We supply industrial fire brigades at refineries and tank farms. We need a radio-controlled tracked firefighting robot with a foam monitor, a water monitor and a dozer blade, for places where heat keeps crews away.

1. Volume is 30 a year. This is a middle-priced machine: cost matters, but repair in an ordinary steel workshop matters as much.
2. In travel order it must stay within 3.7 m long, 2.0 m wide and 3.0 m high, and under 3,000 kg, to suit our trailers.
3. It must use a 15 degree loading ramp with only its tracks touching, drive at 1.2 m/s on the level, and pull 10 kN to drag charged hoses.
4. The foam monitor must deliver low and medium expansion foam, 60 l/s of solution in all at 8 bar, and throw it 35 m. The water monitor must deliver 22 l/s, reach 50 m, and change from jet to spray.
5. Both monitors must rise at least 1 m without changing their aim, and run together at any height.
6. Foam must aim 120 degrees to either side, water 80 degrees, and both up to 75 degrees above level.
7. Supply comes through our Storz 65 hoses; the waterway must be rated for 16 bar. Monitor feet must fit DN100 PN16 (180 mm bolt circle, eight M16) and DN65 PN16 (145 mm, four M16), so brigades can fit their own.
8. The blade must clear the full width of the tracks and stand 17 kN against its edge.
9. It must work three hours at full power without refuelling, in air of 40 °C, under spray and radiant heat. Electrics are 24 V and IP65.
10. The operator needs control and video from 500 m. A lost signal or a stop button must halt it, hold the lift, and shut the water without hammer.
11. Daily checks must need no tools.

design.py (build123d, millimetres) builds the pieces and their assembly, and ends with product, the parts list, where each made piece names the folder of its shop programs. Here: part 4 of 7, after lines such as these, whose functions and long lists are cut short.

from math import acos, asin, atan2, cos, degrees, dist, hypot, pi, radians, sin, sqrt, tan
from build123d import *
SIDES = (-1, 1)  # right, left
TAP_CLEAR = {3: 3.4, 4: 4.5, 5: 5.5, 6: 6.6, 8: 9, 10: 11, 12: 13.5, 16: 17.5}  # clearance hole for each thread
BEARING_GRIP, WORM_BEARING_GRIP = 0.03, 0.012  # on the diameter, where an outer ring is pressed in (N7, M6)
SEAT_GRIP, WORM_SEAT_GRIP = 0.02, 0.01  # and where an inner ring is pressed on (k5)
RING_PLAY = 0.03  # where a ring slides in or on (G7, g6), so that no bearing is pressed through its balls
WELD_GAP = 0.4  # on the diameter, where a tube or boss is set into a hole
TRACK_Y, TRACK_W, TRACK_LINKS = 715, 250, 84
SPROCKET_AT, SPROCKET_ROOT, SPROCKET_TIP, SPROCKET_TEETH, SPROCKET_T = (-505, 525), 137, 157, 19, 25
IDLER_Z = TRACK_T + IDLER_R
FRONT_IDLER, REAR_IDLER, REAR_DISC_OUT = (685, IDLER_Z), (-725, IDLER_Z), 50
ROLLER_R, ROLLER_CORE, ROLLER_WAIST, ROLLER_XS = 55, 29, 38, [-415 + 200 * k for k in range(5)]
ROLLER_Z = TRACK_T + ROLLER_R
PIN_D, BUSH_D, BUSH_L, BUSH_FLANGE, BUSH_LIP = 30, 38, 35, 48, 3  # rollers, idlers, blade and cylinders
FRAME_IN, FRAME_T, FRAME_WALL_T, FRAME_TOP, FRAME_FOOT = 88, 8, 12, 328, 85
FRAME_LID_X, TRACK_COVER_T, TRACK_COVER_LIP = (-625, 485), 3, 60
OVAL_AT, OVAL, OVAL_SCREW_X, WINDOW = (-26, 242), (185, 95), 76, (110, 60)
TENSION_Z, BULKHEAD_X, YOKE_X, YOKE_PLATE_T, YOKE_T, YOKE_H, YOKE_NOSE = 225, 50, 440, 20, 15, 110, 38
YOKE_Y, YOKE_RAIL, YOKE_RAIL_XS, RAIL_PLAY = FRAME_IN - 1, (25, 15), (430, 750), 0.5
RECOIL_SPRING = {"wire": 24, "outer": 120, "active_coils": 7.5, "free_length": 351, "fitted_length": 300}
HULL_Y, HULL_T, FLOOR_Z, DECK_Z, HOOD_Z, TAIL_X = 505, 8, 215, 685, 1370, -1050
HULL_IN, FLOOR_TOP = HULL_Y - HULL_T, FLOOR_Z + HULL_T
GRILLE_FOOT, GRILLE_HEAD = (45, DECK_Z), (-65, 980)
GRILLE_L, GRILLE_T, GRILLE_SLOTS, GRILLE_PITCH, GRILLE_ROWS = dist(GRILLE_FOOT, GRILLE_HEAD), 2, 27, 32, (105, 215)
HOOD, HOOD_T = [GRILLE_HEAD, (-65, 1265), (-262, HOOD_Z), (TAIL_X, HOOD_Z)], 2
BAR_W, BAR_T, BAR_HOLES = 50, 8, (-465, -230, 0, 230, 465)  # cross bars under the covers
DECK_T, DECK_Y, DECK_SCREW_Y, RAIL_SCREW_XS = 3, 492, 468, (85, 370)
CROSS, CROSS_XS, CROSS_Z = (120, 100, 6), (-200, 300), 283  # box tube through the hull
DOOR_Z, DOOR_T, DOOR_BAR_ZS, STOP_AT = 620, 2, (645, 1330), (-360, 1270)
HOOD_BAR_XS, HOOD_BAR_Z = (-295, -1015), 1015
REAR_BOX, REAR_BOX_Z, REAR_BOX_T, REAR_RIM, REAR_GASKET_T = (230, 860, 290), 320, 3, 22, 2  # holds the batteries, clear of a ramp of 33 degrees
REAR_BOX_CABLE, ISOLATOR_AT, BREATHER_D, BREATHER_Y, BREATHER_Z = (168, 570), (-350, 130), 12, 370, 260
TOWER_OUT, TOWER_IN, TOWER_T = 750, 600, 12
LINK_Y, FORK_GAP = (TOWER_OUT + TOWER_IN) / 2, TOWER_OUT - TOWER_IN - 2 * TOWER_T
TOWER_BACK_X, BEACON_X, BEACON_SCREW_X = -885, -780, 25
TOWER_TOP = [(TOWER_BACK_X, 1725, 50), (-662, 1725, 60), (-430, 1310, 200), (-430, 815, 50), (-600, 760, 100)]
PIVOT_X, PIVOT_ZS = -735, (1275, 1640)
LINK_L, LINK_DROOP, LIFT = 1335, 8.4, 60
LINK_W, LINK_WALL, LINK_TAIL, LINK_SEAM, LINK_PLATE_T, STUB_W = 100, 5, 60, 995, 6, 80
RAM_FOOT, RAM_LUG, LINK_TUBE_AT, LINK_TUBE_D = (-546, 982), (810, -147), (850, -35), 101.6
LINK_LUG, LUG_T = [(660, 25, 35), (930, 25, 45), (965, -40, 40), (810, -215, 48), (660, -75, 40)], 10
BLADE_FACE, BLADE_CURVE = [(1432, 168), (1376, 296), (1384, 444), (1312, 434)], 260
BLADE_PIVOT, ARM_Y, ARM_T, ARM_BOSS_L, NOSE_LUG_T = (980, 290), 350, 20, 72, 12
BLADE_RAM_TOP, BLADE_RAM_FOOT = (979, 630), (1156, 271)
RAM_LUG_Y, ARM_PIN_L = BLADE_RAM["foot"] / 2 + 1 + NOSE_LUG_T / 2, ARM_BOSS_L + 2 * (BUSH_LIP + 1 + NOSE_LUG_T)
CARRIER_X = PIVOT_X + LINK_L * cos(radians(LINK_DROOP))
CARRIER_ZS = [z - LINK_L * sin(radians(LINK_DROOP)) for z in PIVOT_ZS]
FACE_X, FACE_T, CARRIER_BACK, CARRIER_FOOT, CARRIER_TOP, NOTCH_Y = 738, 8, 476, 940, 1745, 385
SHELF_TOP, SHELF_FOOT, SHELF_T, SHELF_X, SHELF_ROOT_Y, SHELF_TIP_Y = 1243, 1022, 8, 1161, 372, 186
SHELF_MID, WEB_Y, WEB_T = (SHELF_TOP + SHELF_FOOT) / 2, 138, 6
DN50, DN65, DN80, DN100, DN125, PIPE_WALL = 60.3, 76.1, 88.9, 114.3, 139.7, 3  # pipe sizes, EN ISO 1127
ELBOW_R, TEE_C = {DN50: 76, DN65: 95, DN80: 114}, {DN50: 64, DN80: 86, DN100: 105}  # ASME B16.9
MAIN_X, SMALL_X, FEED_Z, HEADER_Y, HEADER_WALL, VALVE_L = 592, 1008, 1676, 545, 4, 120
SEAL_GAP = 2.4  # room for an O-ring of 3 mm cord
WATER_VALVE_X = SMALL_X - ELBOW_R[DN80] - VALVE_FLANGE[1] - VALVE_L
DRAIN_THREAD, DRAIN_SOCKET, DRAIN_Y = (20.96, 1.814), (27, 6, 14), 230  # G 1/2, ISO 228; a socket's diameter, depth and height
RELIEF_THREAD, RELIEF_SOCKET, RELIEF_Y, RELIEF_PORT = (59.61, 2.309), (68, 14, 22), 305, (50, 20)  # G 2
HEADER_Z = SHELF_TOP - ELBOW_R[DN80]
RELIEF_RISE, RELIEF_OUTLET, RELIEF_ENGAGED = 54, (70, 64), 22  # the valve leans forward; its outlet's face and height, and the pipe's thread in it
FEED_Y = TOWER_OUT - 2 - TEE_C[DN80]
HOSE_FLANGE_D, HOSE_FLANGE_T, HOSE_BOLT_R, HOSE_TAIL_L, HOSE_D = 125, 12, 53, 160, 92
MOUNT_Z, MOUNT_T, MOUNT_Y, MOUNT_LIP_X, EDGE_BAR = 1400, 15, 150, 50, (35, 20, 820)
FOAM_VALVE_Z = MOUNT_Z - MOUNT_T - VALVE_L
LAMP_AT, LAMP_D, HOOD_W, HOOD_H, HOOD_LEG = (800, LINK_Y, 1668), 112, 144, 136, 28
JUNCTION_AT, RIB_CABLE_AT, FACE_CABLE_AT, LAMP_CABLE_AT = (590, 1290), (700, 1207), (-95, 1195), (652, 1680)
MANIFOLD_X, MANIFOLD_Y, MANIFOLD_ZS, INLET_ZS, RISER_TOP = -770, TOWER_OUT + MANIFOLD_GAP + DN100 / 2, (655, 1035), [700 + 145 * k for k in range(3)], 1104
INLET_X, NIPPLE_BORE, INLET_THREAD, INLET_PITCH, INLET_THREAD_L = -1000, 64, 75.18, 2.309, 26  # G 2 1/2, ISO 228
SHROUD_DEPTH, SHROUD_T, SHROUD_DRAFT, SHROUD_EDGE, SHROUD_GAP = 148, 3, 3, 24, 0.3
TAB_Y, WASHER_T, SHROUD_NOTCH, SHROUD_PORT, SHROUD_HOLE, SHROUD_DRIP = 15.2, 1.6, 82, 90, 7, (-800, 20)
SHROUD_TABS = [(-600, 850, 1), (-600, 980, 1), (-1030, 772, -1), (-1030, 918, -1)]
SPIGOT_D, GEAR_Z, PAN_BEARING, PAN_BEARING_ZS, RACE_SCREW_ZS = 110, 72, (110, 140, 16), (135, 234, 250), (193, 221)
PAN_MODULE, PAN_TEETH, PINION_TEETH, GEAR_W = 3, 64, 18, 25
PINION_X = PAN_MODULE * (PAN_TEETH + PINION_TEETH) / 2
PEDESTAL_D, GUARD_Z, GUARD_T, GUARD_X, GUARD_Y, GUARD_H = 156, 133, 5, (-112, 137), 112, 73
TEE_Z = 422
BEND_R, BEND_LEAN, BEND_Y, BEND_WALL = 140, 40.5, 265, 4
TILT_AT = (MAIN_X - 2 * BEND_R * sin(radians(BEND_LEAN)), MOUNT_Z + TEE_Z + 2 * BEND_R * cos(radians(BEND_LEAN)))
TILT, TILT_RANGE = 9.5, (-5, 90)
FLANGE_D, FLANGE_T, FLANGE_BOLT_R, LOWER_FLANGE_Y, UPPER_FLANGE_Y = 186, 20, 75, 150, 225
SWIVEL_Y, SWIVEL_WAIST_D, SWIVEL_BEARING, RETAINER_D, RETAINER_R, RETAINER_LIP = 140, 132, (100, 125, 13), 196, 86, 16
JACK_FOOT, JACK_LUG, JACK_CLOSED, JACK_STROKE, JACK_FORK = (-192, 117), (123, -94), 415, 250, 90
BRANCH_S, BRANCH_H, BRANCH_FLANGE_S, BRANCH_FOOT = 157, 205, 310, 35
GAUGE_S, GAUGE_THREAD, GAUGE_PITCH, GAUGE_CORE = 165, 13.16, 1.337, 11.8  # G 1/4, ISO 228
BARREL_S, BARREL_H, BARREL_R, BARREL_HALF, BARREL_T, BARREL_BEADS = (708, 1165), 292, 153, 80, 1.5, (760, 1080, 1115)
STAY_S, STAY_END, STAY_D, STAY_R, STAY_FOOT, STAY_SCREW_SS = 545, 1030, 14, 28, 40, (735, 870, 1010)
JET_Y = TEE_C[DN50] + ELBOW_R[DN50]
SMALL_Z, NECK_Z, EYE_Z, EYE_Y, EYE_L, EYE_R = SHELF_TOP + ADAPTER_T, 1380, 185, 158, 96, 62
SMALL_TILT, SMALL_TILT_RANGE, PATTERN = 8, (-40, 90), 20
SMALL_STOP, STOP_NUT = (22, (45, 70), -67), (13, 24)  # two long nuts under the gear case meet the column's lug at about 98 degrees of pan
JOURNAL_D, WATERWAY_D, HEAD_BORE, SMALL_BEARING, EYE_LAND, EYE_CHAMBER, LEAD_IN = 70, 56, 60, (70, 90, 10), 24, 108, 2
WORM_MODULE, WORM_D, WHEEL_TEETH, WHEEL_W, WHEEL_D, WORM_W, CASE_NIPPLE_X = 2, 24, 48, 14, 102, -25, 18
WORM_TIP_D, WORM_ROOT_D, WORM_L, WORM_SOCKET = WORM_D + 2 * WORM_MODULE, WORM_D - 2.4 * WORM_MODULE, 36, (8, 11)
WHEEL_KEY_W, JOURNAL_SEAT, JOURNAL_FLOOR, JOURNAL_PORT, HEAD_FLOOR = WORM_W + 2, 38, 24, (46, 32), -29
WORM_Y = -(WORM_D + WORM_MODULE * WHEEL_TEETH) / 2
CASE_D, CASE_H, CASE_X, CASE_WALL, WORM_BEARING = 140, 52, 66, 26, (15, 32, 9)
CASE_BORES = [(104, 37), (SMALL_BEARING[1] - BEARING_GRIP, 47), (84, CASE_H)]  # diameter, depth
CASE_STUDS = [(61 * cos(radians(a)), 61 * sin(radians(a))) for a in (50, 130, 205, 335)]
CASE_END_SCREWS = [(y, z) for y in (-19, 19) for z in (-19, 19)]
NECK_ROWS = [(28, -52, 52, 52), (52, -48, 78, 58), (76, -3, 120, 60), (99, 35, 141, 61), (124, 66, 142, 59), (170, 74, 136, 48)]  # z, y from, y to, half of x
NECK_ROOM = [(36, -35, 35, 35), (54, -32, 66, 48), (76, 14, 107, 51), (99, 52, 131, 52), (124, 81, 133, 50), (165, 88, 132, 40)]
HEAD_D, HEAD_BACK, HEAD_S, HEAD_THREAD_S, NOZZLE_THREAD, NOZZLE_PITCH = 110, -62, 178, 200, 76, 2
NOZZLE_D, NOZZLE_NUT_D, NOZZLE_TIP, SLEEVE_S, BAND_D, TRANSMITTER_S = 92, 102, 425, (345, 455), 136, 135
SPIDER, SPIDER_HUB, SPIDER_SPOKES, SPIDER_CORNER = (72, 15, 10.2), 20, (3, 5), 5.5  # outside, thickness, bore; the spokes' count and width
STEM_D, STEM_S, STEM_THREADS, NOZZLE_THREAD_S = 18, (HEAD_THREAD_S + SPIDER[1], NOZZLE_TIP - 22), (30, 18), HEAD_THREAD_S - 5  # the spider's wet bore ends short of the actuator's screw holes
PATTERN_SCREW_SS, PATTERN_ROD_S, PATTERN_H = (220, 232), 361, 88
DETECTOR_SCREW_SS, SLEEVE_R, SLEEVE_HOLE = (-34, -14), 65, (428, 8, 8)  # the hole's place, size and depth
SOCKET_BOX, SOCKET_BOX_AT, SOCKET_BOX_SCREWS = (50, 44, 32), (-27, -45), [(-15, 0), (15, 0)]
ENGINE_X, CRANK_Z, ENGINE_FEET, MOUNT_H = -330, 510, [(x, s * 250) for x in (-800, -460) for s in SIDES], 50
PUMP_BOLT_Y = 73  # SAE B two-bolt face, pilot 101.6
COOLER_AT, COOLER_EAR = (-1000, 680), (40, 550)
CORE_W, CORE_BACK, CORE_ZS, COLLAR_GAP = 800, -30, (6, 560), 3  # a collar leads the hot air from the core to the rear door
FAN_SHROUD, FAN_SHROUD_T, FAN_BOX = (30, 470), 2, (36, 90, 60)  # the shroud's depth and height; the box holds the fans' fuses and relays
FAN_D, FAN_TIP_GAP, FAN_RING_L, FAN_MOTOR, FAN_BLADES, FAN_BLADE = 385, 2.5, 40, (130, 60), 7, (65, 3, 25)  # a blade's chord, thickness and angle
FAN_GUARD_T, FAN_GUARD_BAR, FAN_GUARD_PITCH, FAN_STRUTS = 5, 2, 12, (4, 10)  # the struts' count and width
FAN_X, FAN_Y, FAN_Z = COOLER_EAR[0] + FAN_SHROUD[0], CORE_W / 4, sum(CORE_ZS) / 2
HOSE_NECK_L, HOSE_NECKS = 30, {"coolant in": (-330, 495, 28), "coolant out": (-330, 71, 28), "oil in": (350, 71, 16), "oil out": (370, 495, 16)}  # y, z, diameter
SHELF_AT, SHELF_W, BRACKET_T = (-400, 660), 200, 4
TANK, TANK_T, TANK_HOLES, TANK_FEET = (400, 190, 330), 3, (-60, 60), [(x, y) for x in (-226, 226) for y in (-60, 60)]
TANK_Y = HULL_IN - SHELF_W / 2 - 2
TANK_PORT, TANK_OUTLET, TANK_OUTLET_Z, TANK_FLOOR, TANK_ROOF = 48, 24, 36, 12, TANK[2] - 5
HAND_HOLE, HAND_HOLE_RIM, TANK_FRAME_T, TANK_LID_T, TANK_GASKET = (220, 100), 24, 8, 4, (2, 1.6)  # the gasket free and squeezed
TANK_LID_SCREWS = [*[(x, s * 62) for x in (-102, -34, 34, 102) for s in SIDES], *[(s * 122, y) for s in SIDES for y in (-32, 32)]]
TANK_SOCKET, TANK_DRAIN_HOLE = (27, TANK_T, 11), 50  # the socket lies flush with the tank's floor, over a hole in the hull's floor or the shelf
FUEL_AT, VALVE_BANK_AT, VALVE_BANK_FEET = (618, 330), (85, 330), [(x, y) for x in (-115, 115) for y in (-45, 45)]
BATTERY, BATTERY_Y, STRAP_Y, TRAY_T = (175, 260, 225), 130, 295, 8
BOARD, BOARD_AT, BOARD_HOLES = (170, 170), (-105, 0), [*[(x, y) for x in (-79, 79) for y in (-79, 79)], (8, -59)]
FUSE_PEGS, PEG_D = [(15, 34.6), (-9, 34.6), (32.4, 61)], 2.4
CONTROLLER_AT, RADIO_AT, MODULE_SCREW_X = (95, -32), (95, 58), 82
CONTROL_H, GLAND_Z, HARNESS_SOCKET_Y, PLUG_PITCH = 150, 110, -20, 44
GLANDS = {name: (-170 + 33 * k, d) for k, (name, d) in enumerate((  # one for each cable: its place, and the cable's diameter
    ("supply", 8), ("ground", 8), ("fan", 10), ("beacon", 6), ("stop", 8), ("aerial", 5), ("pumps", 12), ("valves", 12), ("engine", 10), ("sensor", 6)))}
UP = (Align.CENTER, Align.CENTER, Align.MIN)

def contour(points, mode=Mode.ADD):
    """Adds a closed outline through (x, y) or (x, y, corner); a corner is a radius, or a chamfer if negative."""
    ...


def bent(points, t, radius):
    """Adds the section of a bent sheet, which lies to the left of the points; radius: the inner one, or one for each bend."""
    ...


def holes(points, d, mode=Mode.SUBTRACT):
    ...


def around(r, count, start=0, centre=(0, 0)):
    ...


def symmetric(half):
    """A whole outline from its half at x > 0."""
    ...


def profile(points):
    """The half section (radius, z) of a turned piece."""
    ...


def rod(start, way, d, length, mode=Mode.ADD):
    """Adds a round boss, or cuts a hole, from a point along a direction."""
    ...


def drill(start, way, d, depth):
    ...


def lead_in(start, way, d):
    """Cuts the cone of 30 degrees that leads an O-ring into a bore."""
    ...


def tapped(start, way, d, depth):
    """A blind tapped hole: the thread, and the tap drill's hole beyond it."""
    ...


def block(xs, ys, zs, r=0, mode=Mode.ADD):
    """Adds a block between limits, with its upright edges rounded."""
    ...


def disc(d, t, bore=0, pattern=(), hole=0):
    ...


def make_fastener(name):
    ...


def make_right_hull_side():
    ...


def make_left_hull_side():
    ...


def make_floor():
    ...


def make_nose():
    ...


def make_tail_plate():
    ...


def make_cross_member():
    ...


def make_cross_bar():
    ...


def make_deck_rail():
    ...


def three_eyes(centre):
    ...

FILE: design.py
def worm_blank():
    r, seat, tip, half = (WORM_BEARING[0] + WORM_SEAT_GRIP) / 2, CASE_X - WORM_BEARING[2], WORM_TIP_D / 2, WORM_L / 2
    with BuildPart() as blank:
        revolve(profile([(0, -CASE_X), (r, -CASE_X, -0.5), (r, -seat), (9, -seat), (9, -half), (tip, -half), (tip, half), (9, half), (9, seat), (r, seat), (r, CASE_X, -0.5), (0, CASE_X)]))
    return blank.part


def worm_gap(r):
    """The width of the worm's groove at a radius."""
    return pi * WORM_MODULE / 2 + 0.1 + (2 * r - WORM_D) * tan(radians(20))


def make_worm():
    lead, tip, root = pi * WORM_MODULE, WORM_TIP_D / 2, WORM_ROOT_D / 2
    half = lambda r: worm_gap(r) / 2
    with BuildPart() as groove:
        with BuildSketch(Plane.XZ):
            contour([(root, -half(root)), (tip + 0.5, -half(tip + 0.5)), (tip + 0.5, half(tip + 0.5)), (root, half(root))])
        sweep(path=Edge.make_helix(lead, lead, WORM_D / 2), is_frenet=True)
    with BuildPart() as worm:  # single start, right hand, hardened; its lead angle locks it
        add(worm_blank())
        for k in range(-4, 4):
            add(groove.part.moved(Pos(0, 0, k * lead)), mode=Mode.SUBTRACT)
        for s in SIDES:  # a hexagon socket for the motor, and one for a hand key
            with BuildSketch(Plane.XY.offset(s * CASE_X)):
                RegularPolygon(WORM_SOCKET[0] / 2, 6, major_radius=False)
            extrude(amount=-WORM_SOCKET[1] * s, mode=Mode.SUBTRACT)
            drill((0, 0, s * CASE_X), (0, 0, -s), WORM_SOCKET[0] - 0.02, WORM_SOCKET[1] + 6)
    return worm.part


def make_gear_case():
    with BuildPart() as case:  # z is w
        with BuildSketch():
            Circle(CASE_D / 2)
            contour(symmetric([(CASE_X, WORM_Y - CASE_WALL), (CASE_X, 0)]))
            fillet([v for v in vertices() if abs(abs(v.X) - CASE_X) < 0.01 and v.Y > WORM_Y], 10)
            holes(CASE_STUDS, TAP_CLEAR[8])
        extrude(amount=-CASE_H)
        for d, depth in CASE_BORES:
            drill((0, 0, 0), (0, 0, -1), d, depth)
        drill((-80, WORM_Y, WORM_W), (1, 0, 0), WORM_BEARING[1] - WORM_BEARING_GRIP, 160)
        for s in SIDES:
            for y, z in CASE_END_SCREWS:
                tapped((s * CASE_X, WORM_Y + y, WORM_W + z), (-s, 0, 0), 5, 12)
        drill((CASE_NIPPLE_X, WORM_Y, WORM_W), (0, -1, 0), 8, CASE_WALL)  # grease goes in onto the worm
        for x, _ in SOCKET_BOX_SCREWS:
            tapped((SOCKET_BOX_AT[0] + x, WORM_Y - CASE_WALL, SOCKET_BOX_AT[1]), (0, 1, 0), 4, 10)
    return case.part


def make_socket_box():
    with BuildPart() as box:  # the monitor's leads plug in here
        with BuildSketch():
            RectangleRounded(*SOCKET_BOX[:2], 4)
            holes(SOCKET_BOX_SCREWS, TAP_CLEAR[4])
        extrude(amount=SOCKET_BOX[2])
    return box.part


def make_stop_nut():
    flats, height = STOP_NUT
    with BuildPart() as nut:  # DIN 6334 M8
        with BuildSketch():
            RegularPolygon(flats / 2, 6, major_radius=False)
            Circle(4, mode=Mode.SUBTRACT)
        extrude(amount=height)
    return nut.part


def make_worm_cover():
    with BuildPart() as cover:
        with BuildSketch():
            RectangleRounded(50, 50, 5)
            Circle(11.5, mode=Mode.SUBTRACT)  # for the key that turns the worm by hand
            holes(CASE_END_SCREWS, TAP_CLEAR[5])
        extrude(amount=6)
    return cover.part


def make_worm_motor():
    with BuildPart() as motor:  # gear motor with encoder; its flange lies on z = 0
        block((-25, 25), (-25, 25), (0, 6), 5)
        revolve(profile([(0, 6), (21, 6), (21, 46), (20, 46), (20, 50), (22, 50), (22, 120, 6), (0, 120)]))
        for x, y in CASE_END_SCREWS:
            drill((x, y, 0), (0, 0, 1), TAP_CLEAR[5], 6)
        drill((0, 0, 0), (0, 0, 1), 10.1, 21)
        drill((0, 0, 0), (0, 0, 1), 24, 1)
    return motor.part


def make_worm_motor_shaft():
    with BuildPart() as shaft:
        rod((0, 0, 0), (0, 0, 1), 10, 20)
        with BuildSketch():
            RegularPolygon((WORM_SOCKET[0] + 0.03) / 2, 6, major_radius=False)
        extrude(amount=-10)
    return shaft.part


def neck_loft(rows):
    with BuildPart() as body:
        for z, y0, y1, half in rows:
            with BuildSketch(Plane((0, (y0 + y1) / 2, z), x_dir=(0, 1, 0), z_dir=(0, 0, 1))):
                Circle(1)
                scale(by=((y1 - y0) / 2, half, 1))
        loft()
    return body.part


def neck_outside():
    with BuildPart() as body:
        add(neck_loft(NECK_ROWS))
        revolve(profile([(0, 0), (CASE_D / 2, 0), (CASE_D / 2, 20, 4), (53, 31, 6), (48, 42), (0, 42)]))
        with BuildSketch(Plane((0, 0, EYE_Z))):
            contour([(0, EYE_Y), (CASE_D / 2, EYE_Y), (CASE_D / 2, EYE_Y - 20, 4), (EYE_R, EYE_Y - 32, 8), (EYE_R, EYE_Y - EYE_L), (0, EYE_Y - EYE_L)])
        revolve(axis=Axis((0, 0, EYE_Z), (0, 1, 0)))
    return body.part


def neck_waterway():
    with BuildPart() as room:
        add(neck_loft(NECK_ROOM))
        rod((0, EYE_Y - EYE_LAND, EYE_Z), (0, -1, 0), EYE_CHAMBER, EYE_L - 2 * EYE_LAND)
    return room.part


def make_small_neck():
    with BuildPart() as neck:  # origin on the pan axis, in its foot face
        add(neck_outside())
        add(neck_waterway(), mode=Mode.SUBTRACT)
        for start, way, land, fit in (((0, 0, 0), (0, 0, 1), 38, RING_PLAY), ((0, EYE_Y, EYE_Z), (0, -1, 0), 30, -BEARING_GRIP), ((0, EYE_Y - EYE_L, EYE_Z), (0, 1, 0), 30, RING_PLAY)):
            for d, depth in ((SMALL_BEARING[1] + fit, SMALL_BEARING[2]), (84, SMALL_BEARING[2] + 1), (JOURNAL_D + 0.2, land)):
                drill(start, way, d, depth)
            lead_in(Vector(start) + Vector(way) * (SMALL_BEARING[2] + 1), way, JOURNAL_D + 0.2)
        lead_in((0, EYE_Y - EYE_LAND, EYE_Z), (0, 1, 0), JOURNAL_D + 0.2)  # the journal's first ring comes across the water chamber
        for x, y in CASE_STUDS:
            tapped((x, y, 0), (0, 0, 1), 8, 12)
            tapped((y, EYE_Y, EYE_Z - x), (0, -1, 0), 8, 12)
    return neck.part


def make_small_head():
    r = HEAD_D / 2
    with BuildPart() as head:  # along z, with -x up; M76 x 2 for the nozzle
        revolve(profile([(0, HEAD_BACK), (r, HEAD_BACK, 20), (r, HEAD_S, -3), (36, HEAD_S), (36, HEAD_S + 5), (NOZZLE_THREAD / 2, HEAD_S + 5), (NOZZLE_THREAD / 2, HEAD_THREAD_S, -1.5), (HEAD_BORE / 2, HEAD_THREAD_S), (HEAD_BORE / 2, HEAD_FLOOR), (0, HEAD_FLOOR)]))
        drill((0, JOURNAL_SEAT, 0), (0, 1, 0), JOURNAL_D + 6.2, r)
        drill((0, 0, 0), (0, 1, 0), WATERWAY_D, r)
        drill((0, 0, TRANSMITTER_S), (-1, 0, 0), GAUGE_CORE, r)
        drill((-r, 0, TRANSMITTER_S), (1, 0, 0), GAUGE_THREAD, 16)
        for s in DETECTOR_SCREW_SS:
            tapped((0, -r, s), (0, 1, 0), 6, 12)
    return head.part


def make_pressure_transmitter():
    with BuildPart() as transmitter:  # G 1/4
        revolve(profile([(0, -12), (GAUGE_THREAD / 2, -12), (GAUGE_THREAD / 2, 0), (14, 0), (14, 6), (27, 6), (27, 48, 4), (0, 48)]))
    return transmitter.part


def make_sensor_box():
    with BuildPart() as box:  # flame detector that aims the monitor; x is s, z is h
        with Locations((79, -137, 5)):
            Box(158, 96, 100)
        chamfer(box.edges().filter_by(Axis.X), 10)
        block((-44, 40), (-HEAD_D / 2 - 6, -HEAD_D / 2), (-12, 12))
        block((5, 40), (-90, -HEAD_D / 2), (-12, 12))
        drill((158, -137, 12), (-1, 0, 0), 70, 2)
        three_eyes((156, -137, 12))
        drill((158, -169, 42), (-1, 0, 0), 12, 3)  # the camera's lens
        rod((120, -137, -45), (0, 0, -1), 20, 10)
        for s in DETECTOR_SCREW_SS:
            drill((s, -HEAD_D / 2, 0), (0, -1, 0), TAP_CLEAR[6], 6)
    return box.part


def make_nozzle_body():
    r, seat, bore, back = NOZZLE_D / 2, STEM_S[0], SPIDER[0] / 2 + 0.1, HEAD_S + 0.1
    with BuildPart() as body:  # clamps the spider against the head, and an O-ring against the head's shoulder
        revolve(profile([(NOZZLE_THREAD / 2, HEAD_S + SEAL_GAP, -0.5), (42, HEAD_S + SEAL_GAP), (42, back), (NOZZLE_NUT_D / 2, back, -2), (NOZZLE_NUT_D / 2, 235), (r, 242), (r, 385), (r - 2.4, 385), (r - 2.4, 389), (r, 389), (r, NOZZLE_TIP, -2), (40, NOZZLE_TIP), (HEAD_BORE / 2, NOZZLE_TIP - 14), (HEAD_BORE / 2, seat), (bore, seat), (bore, HEAD_THREAD_S + 1), (38.3, HEAD_THREAD_S + 1), (38.3, NOZZLE_THREAD_S), (NOZZLE_THREAD / 2, NOZZLE_THREAD_S)]))
        for s in PATTERN_SCREW_SS:
            tapped((-NOZZLE_NUT_D / 2, 0, s), (1, 0, 0), 6, 12)
    return body.part


def spider_windows():
    with BuildSketch() as windows:
        Circle(HEAD_BORE / 2)
        Circle(SPIDER_HUB / 2, mode=Mode.SUBTRACT)
        with PolarLocations(HEAD_BORE / 2, SPIDER_SPOKES[0]):
            Rectangle(HEAD_BORE, SPIDER_SPOKES[1], mode=Mode.SUBTRACT)
        fillet(vertices(), SPIDER_CORNER)
    return windows.sketch


def make_nozzle_spider():
    with BuildPart() as spider:  # holds the stem against the water's thrust, on spokes that stand edge-on to the flow
        add(disc(*SPIDER))
        extrude(spider_windows(), amount=SPIDER[1], mode=Mode.SUBTRACT)
    return spider.part


def make_nozzle_stem():
    (a, b), (back, front), r = STEM_S, STEM_THREADS, STEM_D / 2
    with BuildPart() as stem:  # M10 at both ends
        revolve(profile([(0, a - back), (5, a - back, -1), (5, a - 3), (3.9, a - 3), (3.9, a), (r, a), (r, b), (3.9, b), (3.9, b + 3), (5, b + 3), (5, b + front, -1), (0, b + front)]))
    return stem.part


def make_nozzle_baffle():
    with BuildPart() as baffle:  # leaves a ring gap of 3.3 mm in the nozzle's mouth
        revolve(profile([(0, STEM_S[1]), (STEM_D / 2, STEM_S[1]), (39, NOZZLE_TIP + 3.5), (39, NOZZLE_TIP + 14), (20, NOZZLE_TIP + 18), (20, NOZZLE_TIP + 26, -3), (0, NOZZLE_TIP + 26)]))
        tapped((0, 0, STEM_S[1]), (0, 0, 1), 10, 22)
    return baffle.part

def make_pattern_sleeve():
    (a, b), r = SLEEVE_S, NOZZLE_D / 2 + 0.1
    with BuildPart() as sleeve:  # forward, it turns the water to a straight jet; drawn back, it lets a cone of 100 degrees pass
        revolve(profile([(r, a, -1.5), (62, a, -3), (62, a + 5), (BAND_D / 2, a + 5), (BAND_D / 2, a + 27), (SLEEVE_R, a + 27), (SLEEVE_R, b, 4), (60, b), (r, b - 14)]))
        tapped((-BAND_D / 2, 0, PATTERN_ROD_S), (1, 0, 0), 6, 12)
        for s in SIDES:
            drill((0, s * SLEEVE_R, SLEEVE_HOLE[0]), (0, -s, 0), *SLEEVE_HOLE[1:])
    return sleeve.part


def make_pattern_actuator():
    with BuildPart() as housing:  # x is s, z is h
        block((PATTERN_SCREW_SS[0] - 8, 262), (-14, 14), (51, 62))
        block((238, 284), (-22, 22), (55, 110), 8)
        rod((252, -78, 84), (0, 1, 0), 46, 60)
        rod((284, 0, PATTERN_H), (1, 0, 0), 32, 30)
        drill((250, 0, PATTERN_H), (1, 0, 0), 20.1, 70)
        for s in PATTERN_SCREW_SS:
            drill((s, 0, 40), (0, 0, 1), TAP_CLEAR[6], 25)
    return housing.part


def make_pattern_rod():
    with BuildPart() as ram:
        rod((251 + PATTERN, 0, PATTERN_H), (1, 0, 0), 20, 98 - PATTERN)
        block((345, PATTERN_ROD_S + 12), (-10, 10), (BAND_D / 2, BAND_D / 2 + 11), 3)
        block((338, 350), (-10, 10), (BAND_D / 2 + 1, PATTERN_H))
        drill((PATTERN_ROD_S, 0, 60), (0, 0, 1), TAP_CLEAR[6], 30)
    return ram.part


# ---------------------------------------------------------------- power pack and controls

def make_engine():
    foot = FLOOR_TOP + MOUNT_H - CRANK_Z
    with BuildPart() as engine:  # origin in the pump face, on the crank's axis
        rod((0, 0, 0), (-1, 0, 0), 330, 90)
        block((-510, -90), (-125, 125), (-130, 200), 20)
        block((-470, -130), (-105, 105), (-250, -130), 30)
        block((-500, -100), (-100, 100), (200, 290), 15)
        block((-490, -110), (-65, 65), (290, 350), 30)
        block((-440, -160), (100, 160), (205, 265), 20)
        block((-440, -160), (-160, -100), (215, 270), 20)
        block((-420, -280), (-185, -125), (40, 150), 10)
        rod((-90, 150, 20), (-1, 0, 0), 90, 190)
        rod((-355, 175, 130), (-1, 0, 0), 125, 160)
        rod((-220, -125, -20), (0, -1, 0), 80, 95)
        for y, z, d in ((0, 0, 130), (0, 200, 110), (175, 130, 70)):
            rod((-510, y, z), (-1, 0, 0), d, 35)
        for x, y in ENGINE_FEET:
            x -= ENGINE_X
            block((x - 35, x + 35), sorted((y * 0.44, y * 1.1)), (foot, foot + 10), 8)
            block((x - 35, x + 35), sorted((y * 0.44, y * 0.56)), (foot, -100))
            drill((x, y, foot), (0, 0, 1), TAP_CLEAR[10], 10)
        drill((0, 0, 0), (-1, 0, 0), 101.7, 12)
        for s in SIDES:
            drill((0, s * PUMP_BOLT_Y, 0), (-1, 0, 0), 12, 26)
    return engine.part


def make_air_filter():
    with BuildPart() as cleaner:
        rod((-140, -130, 440), (-1, 0, 0), 150, 300)
        rod((-300, -130, 270), (0, 0, 1), 50, 120)
        rod((-140, -130, 440), (1, 0, 0), 55, 30)
    return cleaner.part


def make_silencer():
    with BuildPart() as silencer:
        rod((-140, 145, 440), (-1, 0, 0), 150, 340)
        rod((-300, 130, 265), (0, 0, 1), 45, 120)
        rod((-440, 145, 440), (0, 1, 0), 45, 100)
    return silencer.part


def make_engine_mount():
    with BuildPart() as mount:
        revolve(profile([(0, -22), (5, -22), (5, 0), (35, 0), (35, 4), (31, MOUNT_H / 2, 60), (35, MOUNT_H - 4), (35, MOUNT_H), (5, MOUNT_H), (5, MOUNT_H - 18), (0, MOUNT_H - 18)]))
    return mount.part


def make_pump_stack():
    with BuildPart() as pump:  # two piston pumps for the tracks, a gear pump for the cylinders
        with BuildSketch(Plane.YZ):
            SlotOverall(176, 110)
            holes(around(PUMP_BOLT_Y, 2), TAP_CLEAR[12])
        extrude(amount=16)
        rod((-10, 0, 0), (1, 0, 0), 101.6, 410)
        for x in (65, 235):
            block((x, x + 150), (-60, 60), (-75, 75), 15)
            block((x + 35, x + 115), (-40, 40), (75, 110), 6)
            rod((x + 75, -85, 92), (0, 1, 0), 32, 170)
            for s in SIDES:
                rod((x + 75 + 30 * s, -78, -45), (0, 1, 0), 30, 156)
        block((400, 490), (-45, 45), (-55, 55), 20)
        rod((310, 0, -75), (0, 0, -1), 80, 95)
    return pump.part


def cooler_fan():
    (motor_d, motor_l), (chord, blade_t, angle), (struts, strut_w) = FAN_MOTOR, FAN_BLADE, FAN_STRUTS
    bore_r, tip = FAN_D / 2 + FAN_TIP_GAP, sqrt(FAN_D ** 2 - chord ** 2) / 2
    with BuildPart() as fan:  # ring, finger guard, motor and impeller, standing on the shroud; the blades are flat
        Cylinder(bore_r + FAN_SHROUD_T, FAN_RING_L + FAN_GUARD_T, align=UP)
        Cylinder(bore_r, FAN_RING_L + FAN_GUARD_T, align=UP, mode=Mode.SUBTRACT)
        with BuildSketch(Plane.XY.offset(FAN_RING_L)):
            for r in range(int(bore_r) + FAN_GUARD_BAR - FAN_GUARD_PITCH, motor_d // 2, -FAN_GUARD_PITCH):
                Circle(r)
                Circle(r - FAN_GUARD_BAR, mode=Mode.SUBTRACT)
            with PolarLocations((bore_r + FAN_SHROUD_T) / 2, struts, 45):
                Rectangle(bore_r, strut_w)
        extrude(amount=FAN_GUARD_T)
        Cylinder(motor_d / 2, motor_l, align=UP)
        with Locations((0, 0, FAN_RING_L / 2)):
            with PolarLocations((tip + motor_d / 4) / 2, FAN_BLADES):
                Box(tip - motor_d / 4, chord, blade_t, rotation=(angle, 0, 0))
    return fan.part


def make_cooler():
    front, ear = COOLER_EAR
    (foot, top), t, mouth = CORE_ZS, FAN_SHROUD_T, TAIL_X + COLLAR_GAP - COOLER_AT[0]
    low, high = [FAN_Z + s * FAN_SHROUD[1] / 2 for s in SIDES]
    outside, inside, fan = (-CORE_W / 2, CORE_W / 2), (t - CORE_W / 2, CORE_W / 2 - t), cooler_fan()
    with BuildPart() as cooler:  # radiator and oil cooler side by side; two fans in one shroud blow through both, to the rear
        block((-25, 25), (-485, 485), (0, foot), 5)
        block((mouth, front), outside, CORE_ZS)
        block((mouth, CORE_BACK), inside, (foot + t, top - t), mode=Mode.SUBTRACT)
        for y in range(-370, 371, 20):
            block((CORE_BACK, CORE_BACK + 10), (y - 4, y + 4), (60, 505), mode=Mode.SUBTRACT)
        block((front, FAN_X), outside, (low, high))
        block((front, FAN_X - t), inside, (low + t, high - t), mode=Mode.SUBTRACT)
        for s in SIDES:
            drill((FAN_X, s * FAN_Y, FAN_Z), (-1, 0, 0), FAN_D + 2 * FAN_TIP_GAP, t)
            with Locations(Plane((FAN_X, s * FAN_Y, FAN_Z), z_dir=(1, 0, 0)).location):
                add(fan)
        block((FAN_X, FAN_X + FAN_BOX[0]), (-FAN_BOX[1] / 2, FAN_BOX[1] / 2), (high - FAN_BOX[2], high))
        for y, z, d in HOSE_NECKS.values():
            rod((front, y, z), (1, 0, 0), d, FAN_SHROUD[0] + HOSE_NECK_L)
        rod((5, -250, top), (0, 0, 1), 50, 20)
        block((front - 6, front), (-485, 485), (ear - 25, ear + 25))
        for s in SIDES:
            drill((0, s * BAR_HOLES[-1], 0), (0, 0, 1), TAP_CLEAR[8], 6)
            drill((front, s * BAR_HOLES[-1], ear), (-1, 0, 0), TAP_CLEAR[8], 6)
    return cooler.part


def make_shelf():
    x = TANK_FEET[-1][0] + 40
    with BuildPart() as shelf:  # its edge at +y is welded to the hull
        with BuildSketch(Plane.XZ):
            bent([(x, -60), (x, 0), (-x, 0), (-x, -60)], BRACKET_T, 6)
        extrude(amount=SHELF_W / 2, both=True)
        for x, y in TANK_FEET:
            drill((x, y - 2, 0), (0, 0, -1), TAP_CLEAR[8], BRACKET_T)
        drill((0, -2, 0), (0, 0, -1), TANK_DRAIN_HOLE, BRACKET_T)
    return shelf.part


def make_tank_trough():
    length, w, _ = TANK
    with BuildPart() as trough:
        with BuildSketch(Plane.YZ):
            bent([(6 - w / 2, TANK_FLOOR), (w / 2 - 3, TANK_FLOOR), (w / 2 - 3, TANK_ROOF), (6 - w / 2, TANK_ROOF)], TANK_T, 6)
        extrude(amount=length / 2, both=True)
        with BuildSketch(Plane.XY.offset(TANK_ROOF)):
            RectangleRounded(*HAND_HOLE, 20)
        extrude(amount=-TANK_T, mode=Mode.SUBTRACT)
        drill((0, 0, TANK_FLOOR), (0, 0, 1), TANK_SOCKET[0], TANK_T)
    return trough.part


def make_tank_end():
    length, w, h = TANK
    with BuildPart() as end:
        with BuildSketch(Plane.XZ):
            bent([(length / 2, h), (length / 2, 0), (length / 2 + 40, 0)], TANK_T, 4)
        extrude(amount=w / 2, both=True)
        for x, y in TANK_FEET[2:]:
            drill((x, y, 0), (0, 0, 1), TAP_CLEAR[8], TANK_T)
    return end.part


def make_tank_side():
    length, w, _ = TANK
    with BuildPart() as plate:
        block((-length / 2, length / 2), (6 - w / 2 - TANK_T, 6 - w / 2), (TANK_FLOOR, TANK_ROOF))
        drill((0, 0, TANK_OUTLET_Z), (0, -1, 0), TANK_OUTLET, w)
    return plate.part


def hand_hole_plate(t, screw, ports=()):
    with BuildPart() as plate:
        with BuildSketch():
            RectangleRounded(HAND_HOLE[0] + 2 * HAND_HOLE_RIM, HAND_HOLE[1] + 2 * HAND_HOLE_RIM, 15)
            holes(TANK_LID_SCREWS, screw)
            if ports:
                holes([(x, 0) for x in ports], TANK_PORT)
            else:
                RectangleRounded(*HAND_HOLE, 20, mode=Mode.SUBTRACT)
        extrude(amount=t)
    return plate.part


def make_tank_frame():
    return hand_hole_plate(TANK_FRAME_T, 6)  # the tank's roof shuts its threads from below


def make_tank_gasket():
    return hand_hole_plate(TANK_GASKET[0], TAP_CLEAR[6])


def make_tank_lid():
    return hand_hole_plate(TANK_LID_T, TAP_CLEAR[6], TANK_HOLES)  # lifts off with filler, filter and sender, and opens the tank for cleaning


def make_tank_drain():
    with BuildPart() as plug:
        with BuildSketch():
            RegularPolygon(13.5, 6, major_radius=False)
        extrude(amount=8)
        rod((0, 0, 0), (0, 0, -1), DRAIN_THREAD[0], 12)
        drill((0, 0, 8), (0, 0, -1), 12, 6)
    return plug.part


def make_tank_nipple():
    r = (TANK_OUTLET - WELD_GAP) / 2
    with BuildPart() as nipple:
        revolve(profile([(8, -TANK_T), (r, -TANK_T), (r, 0), (15, 0), (15, 10), (9.5, 10), (9.5, 28), (10.2, 28), (9, 36), (8, 36)]))
    return nipple.part


def make_tank_spout():
    r = (TANK_PORT - WELD_GAP) / 2
    with BuildPart() as spout:  # takes the hose from the filler neck
        revolve(profile([(0, -6), (r, -6), (r, 0), (30, 0), (30, 4), (r, 4), (r, 54, 8), (0, 54)]))
        rod((0, 0, 28), (-1, 0, 0), 38, 70)
        drill((0, 0, 28), (-1, 0, 0), 34, 70)
        drill((0, 0, -6), (0, 0, 1), 40, 54)
    return spout.part


def make_filler_neck():
    knee, way = Vector(0, 0, 25), Vector(1, 0, 1).normalized()
    with BuildPart() as neck:  # outside the hull it turns up, to +x, and ends in a vented cap
        for d, mode in ((44, Mode.ADD), (34, Mode.SUBTRACT)):
            with BuildLine(Plane.XZ):
                FilletPolyline((0, 0), (knee.X, knee.Z), (knee.X + 60 * way.X, knee.Z + 60 * way.Z), radius=40)
            with BuildSketch():
                Circle(d / 2)
            sweep(mode=mode)
        revolve(profile([(17, -48), (19, -48), (19, -HULL_T), ((TANK_PORT - WELD_GAP) / 2, -HULL_T), ((TANK_PORT - WELD_GAP) / 2, 0), (32, 0), (32, 4), (17, 4)]))
        rod(knee + way * 55, way, 66, 24)
    return neck.part


def make_tank_filler():
    with BuildPart() as filler:  # weld-in neck with breather cap
        revolve(profile([(20, -6), (23.8, -6), (23.8, 0), (30, 0), (30, 14), (38, 14), (38, 40, 6), (0, 40), (0, 34), (20, 34)]))
    return filler.part


def make_tank_filter():
    with BuildPart() as head:  # weld-in head with suction tube, filter and level sender
        revolve(profile([(0, -298), (21, -298), (21, -183), (10, -178), (10, -6), (23.8, -6), (23.8, 0), (36, 0), (36, 38, 6), (0, 38)]))
        rod((0, -48, 20), (0, 1, 0), 24, 96)
    return head.part


def make_valve_bank():
    with BuildPart() as bank:  # inlet with relief, lift and blade sections, and the brake valve
        block((-128, 128), (-58, 58), (0, 10), 8)
        block((-100, 100), (-45, 45), (10, 100), 4)
        for x in (-20, 55):
            block((x - 24, x + 24), (-40, 40), (100, 150), 4)
            rod((x, -105, 125), (0, 1, 0), 42, 210)
        rod((-75, 0, 100), (0, 0, 1), 28, 50)
        block((100, 128), (-28, 28), (10, 70))
        rod((115, 0, 70), (0, 0, 1), 26, 55)
        for x, y in VALVE_BANK_FEET:
            drill((x, y, 0), (0, 0, 1), TAP_CLEAR[8], 10)
    return bank.part


def make_battery():
    x, y, h = BATTERY[0] / 2, BATTERY[1] / 2, BATTERY[2]
    with BuildPart() as battery:
        block((-x, x), (-y, y), (0, h - 20), 6)
        for s in SIDES:
            rod((60, s * 100, h - 20), (0, 0, 1), 18, 20)
    return battery.part


def make_main_fuses():
    with BuildPart() as holder:  # clamps the battery's plus post; three cube fuses under insulating boots
        block((-16, 16), (-135, 16), (0, 14), 12)
        for y in (-45, -80, -115):
            block((-13, 13), (y - 13, y + 13), (14, 44), 5)
        drill((0, 0, 0), (0, 0, 1), 17.96, 14)
    return holder.part


def make_battery_tray():
    with BuildPart() as tray:
        with BuildSketch():
            RectangleRounded(BATTERY[0] + 40, 2 * STRAP_Y + 40, 10)
            RectangleRounded(BATTERY[0] + 0.4, 2 * BATTERY_Y + BATTERY[1] + 0.4, 4, mode=Mode.SUBTRACT)
            holes(around(STRAP_Y, 2, 90), 6)
        extrude(amount=TRAY_T)
    return tray.part


def make_battery_strap():
    y, h = BATTERY_Y + BATTERY[1] / 2 + 4, BATTERY[2] - 20 - TRAY_T
    with BuildPart() as strap:
        with BuildSketch(Plane.YZ):
            bent([(-STRAP_Y - 14, 0), (-y, 0), (-y, h), (y, h), (y, 0), (STRAP_Y + 14, 0)], 3, 4)
        extrude(amount=25, both=True)
        for s in SIDES:
            drill((0, s * STRAP_Y, 0), (0, 0, 1), TAP_CLEAR[6], 3)
    return strap.part


def make_panel_switch(knob):
    with BuildPart() as switch:  # for a 22 mm hole; the panel's face is z = 0
        revolve(profile([(0, -45), (11, -45), (11, 0), (15, 0), (15, 12), (knob / 2, 14), (knob / 2, 28, 6), (0, 28)]))
    return switch.part


def make_panel_nut():
    return disc(32, 6, 22)


def make_control_box():
    x, y = TANK[0] / 2, TANK[1] / 2
    with BuildPart() as box:  # sealed enclosure with mounting plate, glands, and a keyed socket for the arm harness
        block((-x - 40, x + 40), (-75, 75), (0, 3), 6)
        block((-x, x), (-y, y), (0, CONTROL_H), 8)
        block((2 - x, x - 2), (2 - y, y - 2), (12, CONTROL_H), 6, Mode.SUBTRACT)
        for place, d in GLANDS.values():
            rod((place, -y, GLAND_Z), (0, -1, 0), d + 12, 18)
            drill((place, 3 - y, GLAND_Z), (0, -1, 0), d + 0.2, 30)
        rod((x, HARNESS_SOCKET_Y, GLAND_Z), (1, 0, 0), 44, 30)
        for a, b in TANK_FEET:
            drill((a, b, 0), (0, 0, 1), TAP_CLEAR[8], 3)
        for a, b, d in box_threads():
            drill((a, b, 12), (0, 0, -1), d, 10)
    return box.part


def box_threads():
    return [*[(BOARD_AT[0] + x, BOARD_AT[1] + y, 4) for x, y in BOARD_HOLES], *[(x + s * MODULE_SCREW_X, y, 5) for x, y in (CONTROLLER_AT, RADIO_AT) for s in SIDES]]


def make_control_box_lid():
    x, y = TANK[0] / 2, TANK[1] / 2
    with BuildPart() as lid:
        block((-x - 2.2, x + 2.2), (-y - 2.2, y + 2.2), (CONTROL_H - 12, CONTROL_H + 2), 10)
        block((-x - 0.2, x + 0.2), (-y - 0.2, y + 0.2), (CONTROL_H - 12, CONTROL_H), 8, Mode.SUBTRACT)
    return lid.part


def make_module(width, height):
    with BuildPart() as module:  # sealed electronics with three keyed plugs on top
        block((-90, 90), (-12, 12), (0, 4), 5)
        block((-72, 72), (-width / 2, width / 2), (0, height), 6)
        for x in (-PLUG_PITCH, 0, PLUG_PITCH):
            block((x - 20, x + 20), (-14, 14), (height, height + 14), 4)
        for s in SIDES:
            drill((s * MODULE_SCREW_X, 0, 0), (0, 0, 1), TAP_CLEAR[5], 4)
    return module.part


def make_standoff():
    with BuildPart() as standoff:
        with BuildSketch():
            RegularPolygon(3.5, 6, major_radius=False)
        extrude(amount=10)
        rod((0, 0, 0), (0, 0, -1), 4, 8)
        drill((0, 0, 10), (0, 0, -1), 4, 8)
    return standoff.part


def make_power_board():
    with BuildPart() as board:  # stop relay, load relays and fuses
        with BuildSketch():
            Rectangle(*BOARD)
            holes(BOARD_HOLES, 4.3)
            holes(FUSE_PEGS, PEG_D)
        extrude(amount=1.6)
    return board.part


# ---------------------------------------------------------------- placing

X, Y, Z = Vector(1, 0, 0), Vector(0, 1, 0), Vector(0, 0, 1)
HERE = [Location()]
PLACES, BOXES = {}, {}


def at(origin, z=Z, x=None):
    return Plane(origin, x_dir=x, z_dir=z).location


def pair(x, y, z):
    return [Pos(x, s * y, z) for s in SIDES]


def outward(x, y, z, way=1, across=X):
    """Right and left, with z pointing away from the centre plane (way -1: towards it)."""
    return [at((x, s * y, z), Y * s * way, across) for s in SIDES]


def turned(x, y, z):
    """Right and left, upright, with y pointing away from the centre plane."""
    return [at((x, s * y, z), Z, X * s) for s in SIDES]


def on(bases, *places):
    return [base * place for base in bases for place in places]


def spots(points, z=0, way=1):
    return [at((x, y, z), Z * way, X) for x, y in points]


def ends(half):
    return [at((0, 0, s * half), Z * s, X) for s in SIDES]


def facing(angle):
    return Vector(cos(radians(angle)), 0, sin(radians(angle)))


def strut(foot, eye, y):
    """The places of a cylinder's barrel and rod between two pins."""
    way = Vector(eye[0] - foot[0], 0, eye[1] - foot[1]).normalized()
    return [at((x, y, z), way.cross(Y), way) for x, z in (foot, eye)]


def side_view(place, point):
    spot = (place * Pos(point[0], 0, point[1])).position
    return spot.X, spot.Z


def placed(name, piece, places):
    PLACES[name], BOXES[name] = places, piece.bounding_box(optimal=False).size
    return [place * piece for place in places]


def fixed(name, places):
    return placed(name, make_fastener(name), places)


ROLLERS = [at((x, s * TRACK_Y, ROLLER_Z), Y * s, X) for s in SIDES for x in ROLLER_XS]
REAR_IDLERS, FRONT_IDLERS = outward(REAR_IDLER[0], TRACK_Y, IDLER_Z), outward(FRONT_IDLER[0], TRACK_Y, IDLER_Z)
DRIVES = outward(SPROCKET_AT[0], TRACK_Y, SPROCKET_AT[1], across=Z)
COVER_FACE, WALL_FACE = FRAME_IN + FRAME_T + TRACK_COVER_T, -FRAME_IN - FRAME_WALL_T
OVALS = outward(OVAL_AT[0], TRACK_Y + COVER_FACE, OVAL_AT[1])
TENSIONERS, YOKES = pair(BULKHEAD_X + FRAME_WALL_T, TRACK_Y, TENSION_Z), pair(YOKE_X, TRACK_Y, TENSION_Z)
SPRING_SEATS = on(YOKES, Pos(-RECOIL_SPRING["fitted_length"], 0, 0))
YOKE_RAILS = [at((YOKE_RAIL_XS[0], s * (TRACK_Y + out * (FRAME_IN - YOKE_RAIL[0] / 2)), TENSION_Z + up * ((YOKE_H + YOKE_RAIL[1]) / 2 + RAIL_PLAY)), X, Y) for out in SIDES for s in SIDES for up in SIDES]
SLOPE = Vector(GRILLE_FOOT[0] - GRILLE_HEAD[0], 0, GRILLE_FOOT[1] - GRILLE_HEAD[1]).normalized()
GRILLE = at((GRILLE_FOOT[0], 0, GRILLE_FOOT[1]), SLOPE.cross(Y), SLOPE)
GRILLE_BARS = [GRILLE * Pos(-x, 0, 0) for x in (30, GRILLE_L - 28)]
HOOD_BARS = [at((HOOD[0][0], 0, HOOD_BAR_Z), X, -Z), *[Pos(x, 0, HOOD_Z) for x in HOOD_BAR_XS]]
DOOR_BARS = [at((TAIL_X, 0, z), -X, Z) for z in DOOR_BAR_ZS]
BAR_SCREWS = [(0, y) for y in BAR_HOLES]
BOX = Pos(TAIL_X - REAR_BOX[0] / 2, 0, REAR_BOX_Z)
LOWER, UPPER = [[place * Rot(0, LINK_DROOP, 0) for place in pair(PIVOT_X, LINK_Y, z)] for z in PIVOT_ZS]
BOSSES = on([*LOWER, *UPPER], at((0, 0, 0), Y, X), at((LINK_L, 0, 0), Y, X))
PINS = [place for x, zs in ((PIVOT_X, PIVOT_ZS), (CARRIER_X, CARRIER_ZS)) for z in zs for place in outward(x, TOWER_OUT, z)]
RAM_EYE = side_view(LOWER[0], RAM_LUG)
LIFT_RAMS = [strut(RAM_FOOT, RAM_EYE, s * LINK_Y) for s in SIDES]
BLADE_STRUT = strut(BLADE_RAM_TOP, BLADE_RAM_FOOT, 0)
ARM_BOSSES, ARM_LUG_Y = outward(BLADE_PIVOT[0], ARM_Y, BLADE_PIVOT[1]), ARM_BOSS_L / 2 + BUSH_LIP + 1 + NOSE_LUG_T / 2
TOWER_RAM_PINS = outward(RAM_FOOT[0], TOWER_OUT, RAM_FOOT[1])
LINK_RAM_PINS = outward(RAM_EYE[0], LINK_Y + LINK_W / 2 + LUG_T, RAM_EYE[1], across=facing(50 - LINK_DROOP))
ARM_PINS = outward(BLADE_PIVOT[0], ARM_Y + ARM_LUG_Y + NOSE_LUG_T / 2, BLADE_PIVOT[1], across=facing(115))
BLADE_RAM_PINS = [at((x, -RAM_LUG_Y - NOSE_LUG_T / 2, z), -Y, way) for (x, z), way in ((BLADE_RAM_TOP, -X), (BLADE_RAM_FOOT, X))]
KEEPERS = [*TOWER_RAM_PINS, *LINK_RAM_PINS, *ARM_PINS, *BLADE_RAM_PINS]
RISE = Vector(BLADE_FACE[1][0] - BLADE_FACE[0][0], 0, BLADE_FACE[1][1] - BLADE_FACE[0][1]).normalized()
BEACONS = pair(BEACON_X, TOWER_IN + TOWER_T / 2, TOWER_TOP[0][1])
INLETS = [at((INLET_X, s * MANIFOLD_Y, z), -X, Z) for s in SIDES for z in INLET_ZS]
HOSE_ENDS = [*pair(MANIFOLD_X, MANIFOLD_Y, RISER_TOP), *[at((MAIN_X - TEE_C[DN80], s * FEED_Y, FEED_Z), -X, Y) for s in SIDES]]
HOSE_TAILS = on(HOSE_ENDS, Pos(0, 0, HOSE_FLANGE_T))
LEAN = radians(SHROUD_DRAFT)
TABS = [at((x - way * (SHROUD_T + TAB_Y * tan(LEAN)), s * (TOWER_OUT + TAB_Y), z), (way * cos(LEAN), s * sin(LEAN), 0), Z) for s in SIDES for x, z, way in SHROUD_TABS]
HEADER = Pos(MAIN_X, 0, HEADER_Z)
VALVES = [at((MAIN_X, 0, FOAM_VALVE_Z), Z, -X), at((WATER_VALVE_X, 0, HEADER_Z), X, -Y)]
VALVE_FACES = on(VALVES, at((0, 0, 0), -Z, X), Pos(0, 0, VALVE_L))  # the second one lies on the monitor's mount
DRAIN, RELIEF = HEADER * at((0, DRAIN_Y, -DN125 / 2), -Z, -X), HEADER * at((0, RELIEF_Y, 0), facing(RELIEF_RISE), Y) * Pos(0, 0, DN125 / 2)
FEED_COVERS = outward(MAIN_X, TOWER_OUT, FEED_Z)
FRONT = at((SHELF_X + SHELF_T + 3, 0, SHELF_MID), X, Y)
HOODS, LAMPS = pair(FACE_X, LINK_Y, CARRIER_TOP), [at((LAMP_AT[0], s * LAMP_AT[1], LAMP_AT[2]), X, Y) for s in SIDES]
JUNCTION = at((JUNCTION_AT[0], -WEB_Y - WEB_T / 2, JUNCTION_AT[1]), -Y, X)
PAN = Pos(MAIN_X, 0, MOUNT_Z)
PAN_MOTOR, PINION_TURN = PAN * Pos(PINION_X, 0, GUARD_Z), Rot(0, 0, 180 + 180 / PINION_TEETH)
PINION = PAN * Pos(PINION_X, 0, GEAR_Z) * PINION_TURN
TILTED = Pos(TILT_AT[0], 0, TILT_AT[1]) * Rot(0, -TILT, 0)

BEND_WAY = facing(90 + BEND_LEAN)
BENDS, SWIVELS = outward(MAIN_X, 0, MOUNT_Z + TEE_Z, across=BEND_WAY), outward(TILT_AT[0], 0, TILT_AT[1], across=BEND_WAY)
BEND_FLANGES = on(BENDS, Pos(0, 0, LOWER_FLANGE_Y), Pos(2 * BEND_R, 0, UPPER_FLANGE_Y))
FLANGES = [*BEND_FLANGES, TILTED * at((BRANCH_FLANGE_S, 0, BRANCH_H), -X, Z)]
RETAINERS = on(SWIVELS, at((0, 0, SWIVEL_Y), -Z, X))
JACK_PIN, JACK_EYE = side_view(PAN, JACK_FOOT), side_view(TILTED, JACK_LUG)
JACK = strut(JACK_PIN, JACK_EYE, 0)
STAYS = {(a, b): TILTED * Pos(STAY_S, a * JET_Y, BARREL_H) * Rot(90 - 90 * b, 0, 0) for a in SIDES for b in SIDES}
SMALL = [Pos(SMALL_X, 0, NECK_Z), at((SMALL_X, EYE_Y, NECK_Z + EYE_Z), -Y, -Z)]  # the pan and the tilt swivel
WORMS = on(SMALL, at((0, WORM_Y, WORM_W), X, Y))
CASE_ENDS = [*on(WORMS[:1], *ends(CASE_X)), *on(WORMS[1:], *ends(CASE_X)[::-1])]  # motor, cover, motor, cover
HEAD = Pos(SMALL_X, 0, NECK_Z + EYE_Z) * Rot(0, -SMALL_TILT, 0)
NOZZLE = HEAD * at((0, 0, 0), X, -Z)
SMALL_BEARINGS = [*on(SMALL, Pos(0, 0, -47), Location()), SMALL[1] * Pos(0, 0, EYE_L - SMALL_BEARING[2])]
ENGINE, COOLER = Pos(ENGINE_X, 0, CRANK_Z), Pos(COOLER_AT[0], 0, COOLER_AT[1])
COOLER_STAY = COOLER * at((COOLER_EAR[0], 0, COOLER_EAR[1]), -X, Z)
TANKS = [*turned(*FUEL_AT, FLOOR_TOP), Pos(SHELF_AT[0], TANK_Y, SHELF_AT[1])]  # two for fuel, one for oil; their outlets face inward
TANK_FRAMES = [Pos(tank.position + Z * TANK_ROOF) for tank in TANKS]
TANK_LIDS = on(TANK_FRAMES, Pos(0, 0, TANK_FRAME_T + TANK_GASKET[1]))
TANK_TOPS = on(TANK_LIDS, Pos(0, 0, TANK_LID_T))
BANK = Pos(*VALVE_BANK_AT, FLOOR_TOP)
CONTROL = Pos(SHELF_AT[0], -TANK_Y, SHELF_AT[1]) * Rot(0, 0, 180)
MODULES = [CONTROL * Pos(*place, 12) for place in (CONTROLLER_AT, RADIO_AT)]
POWER_BOARD = CONTROL * Pos(*BOARD_AT, 22)
PANEL_SWITCHES = [at((TAIL_X - DOOR_T, *STOP_AT), -X, Y), BOX * at((-REAR_BOX[0] / 2, *ISOLATOR_AT), -X, Y)]


def along(s, y=0, h=0, across=-Z):
    """A place on the foam monitor's tilting part, with z along the tube."""
    return TILTED * at((s, y, h), X, across)


if __name__ == "__main__":
    assembly = Compound(children=[
        *placed("Floor", make_floor(), [Pos(0, 0, FLOOR_Z)]),  # Floor
        *placed("Right hull side", make_right_hull_side(), [Pos(0, HULL_T / 2 - HULL_Y, 0)]),  # Right hull side
        *placed("Left hull side", make_left_hull_side(), [Pos(0, HULL_Y - HULL_T / 2, 0)]),  # Left hull side
        *placed("Nose", make_nose(), HERE),  # Nose
        *placed("Tail plate", make_tail_plate(), [Pos(TAIL_X, 0, 0)]),  # Tail plate
        *placed("Cross member", make_cross_member(), [Pos(x, 0, CROSS_Z) for x in CROSS_XS]),  # Cross member
        *placed("Cross bar", make_cross_bar(), [*GRILLE_BARS, *HOOD_BARS, *DOOR_BARS, COOLER, COOLER_STAY]),  # Cross bar
        *placed("Deck rail", make_deck_rail(), pair(0, DECK_SCREW_Y, DECK_Z)),  # Deck rail
        *placed("Shelf", make_shelf(), [at((SHELF_AT[0], s * (HULL_IN - SHELF_W / 2), SHELF_AT[1]), Z, X * s) for s in SIDES]),  # Shelf
        *fixed("Shelf nut", on([CONTROL, TANKS[2]], *spots(TANK_FEET, -BRACKET_T, -1))),  # Shelf nut
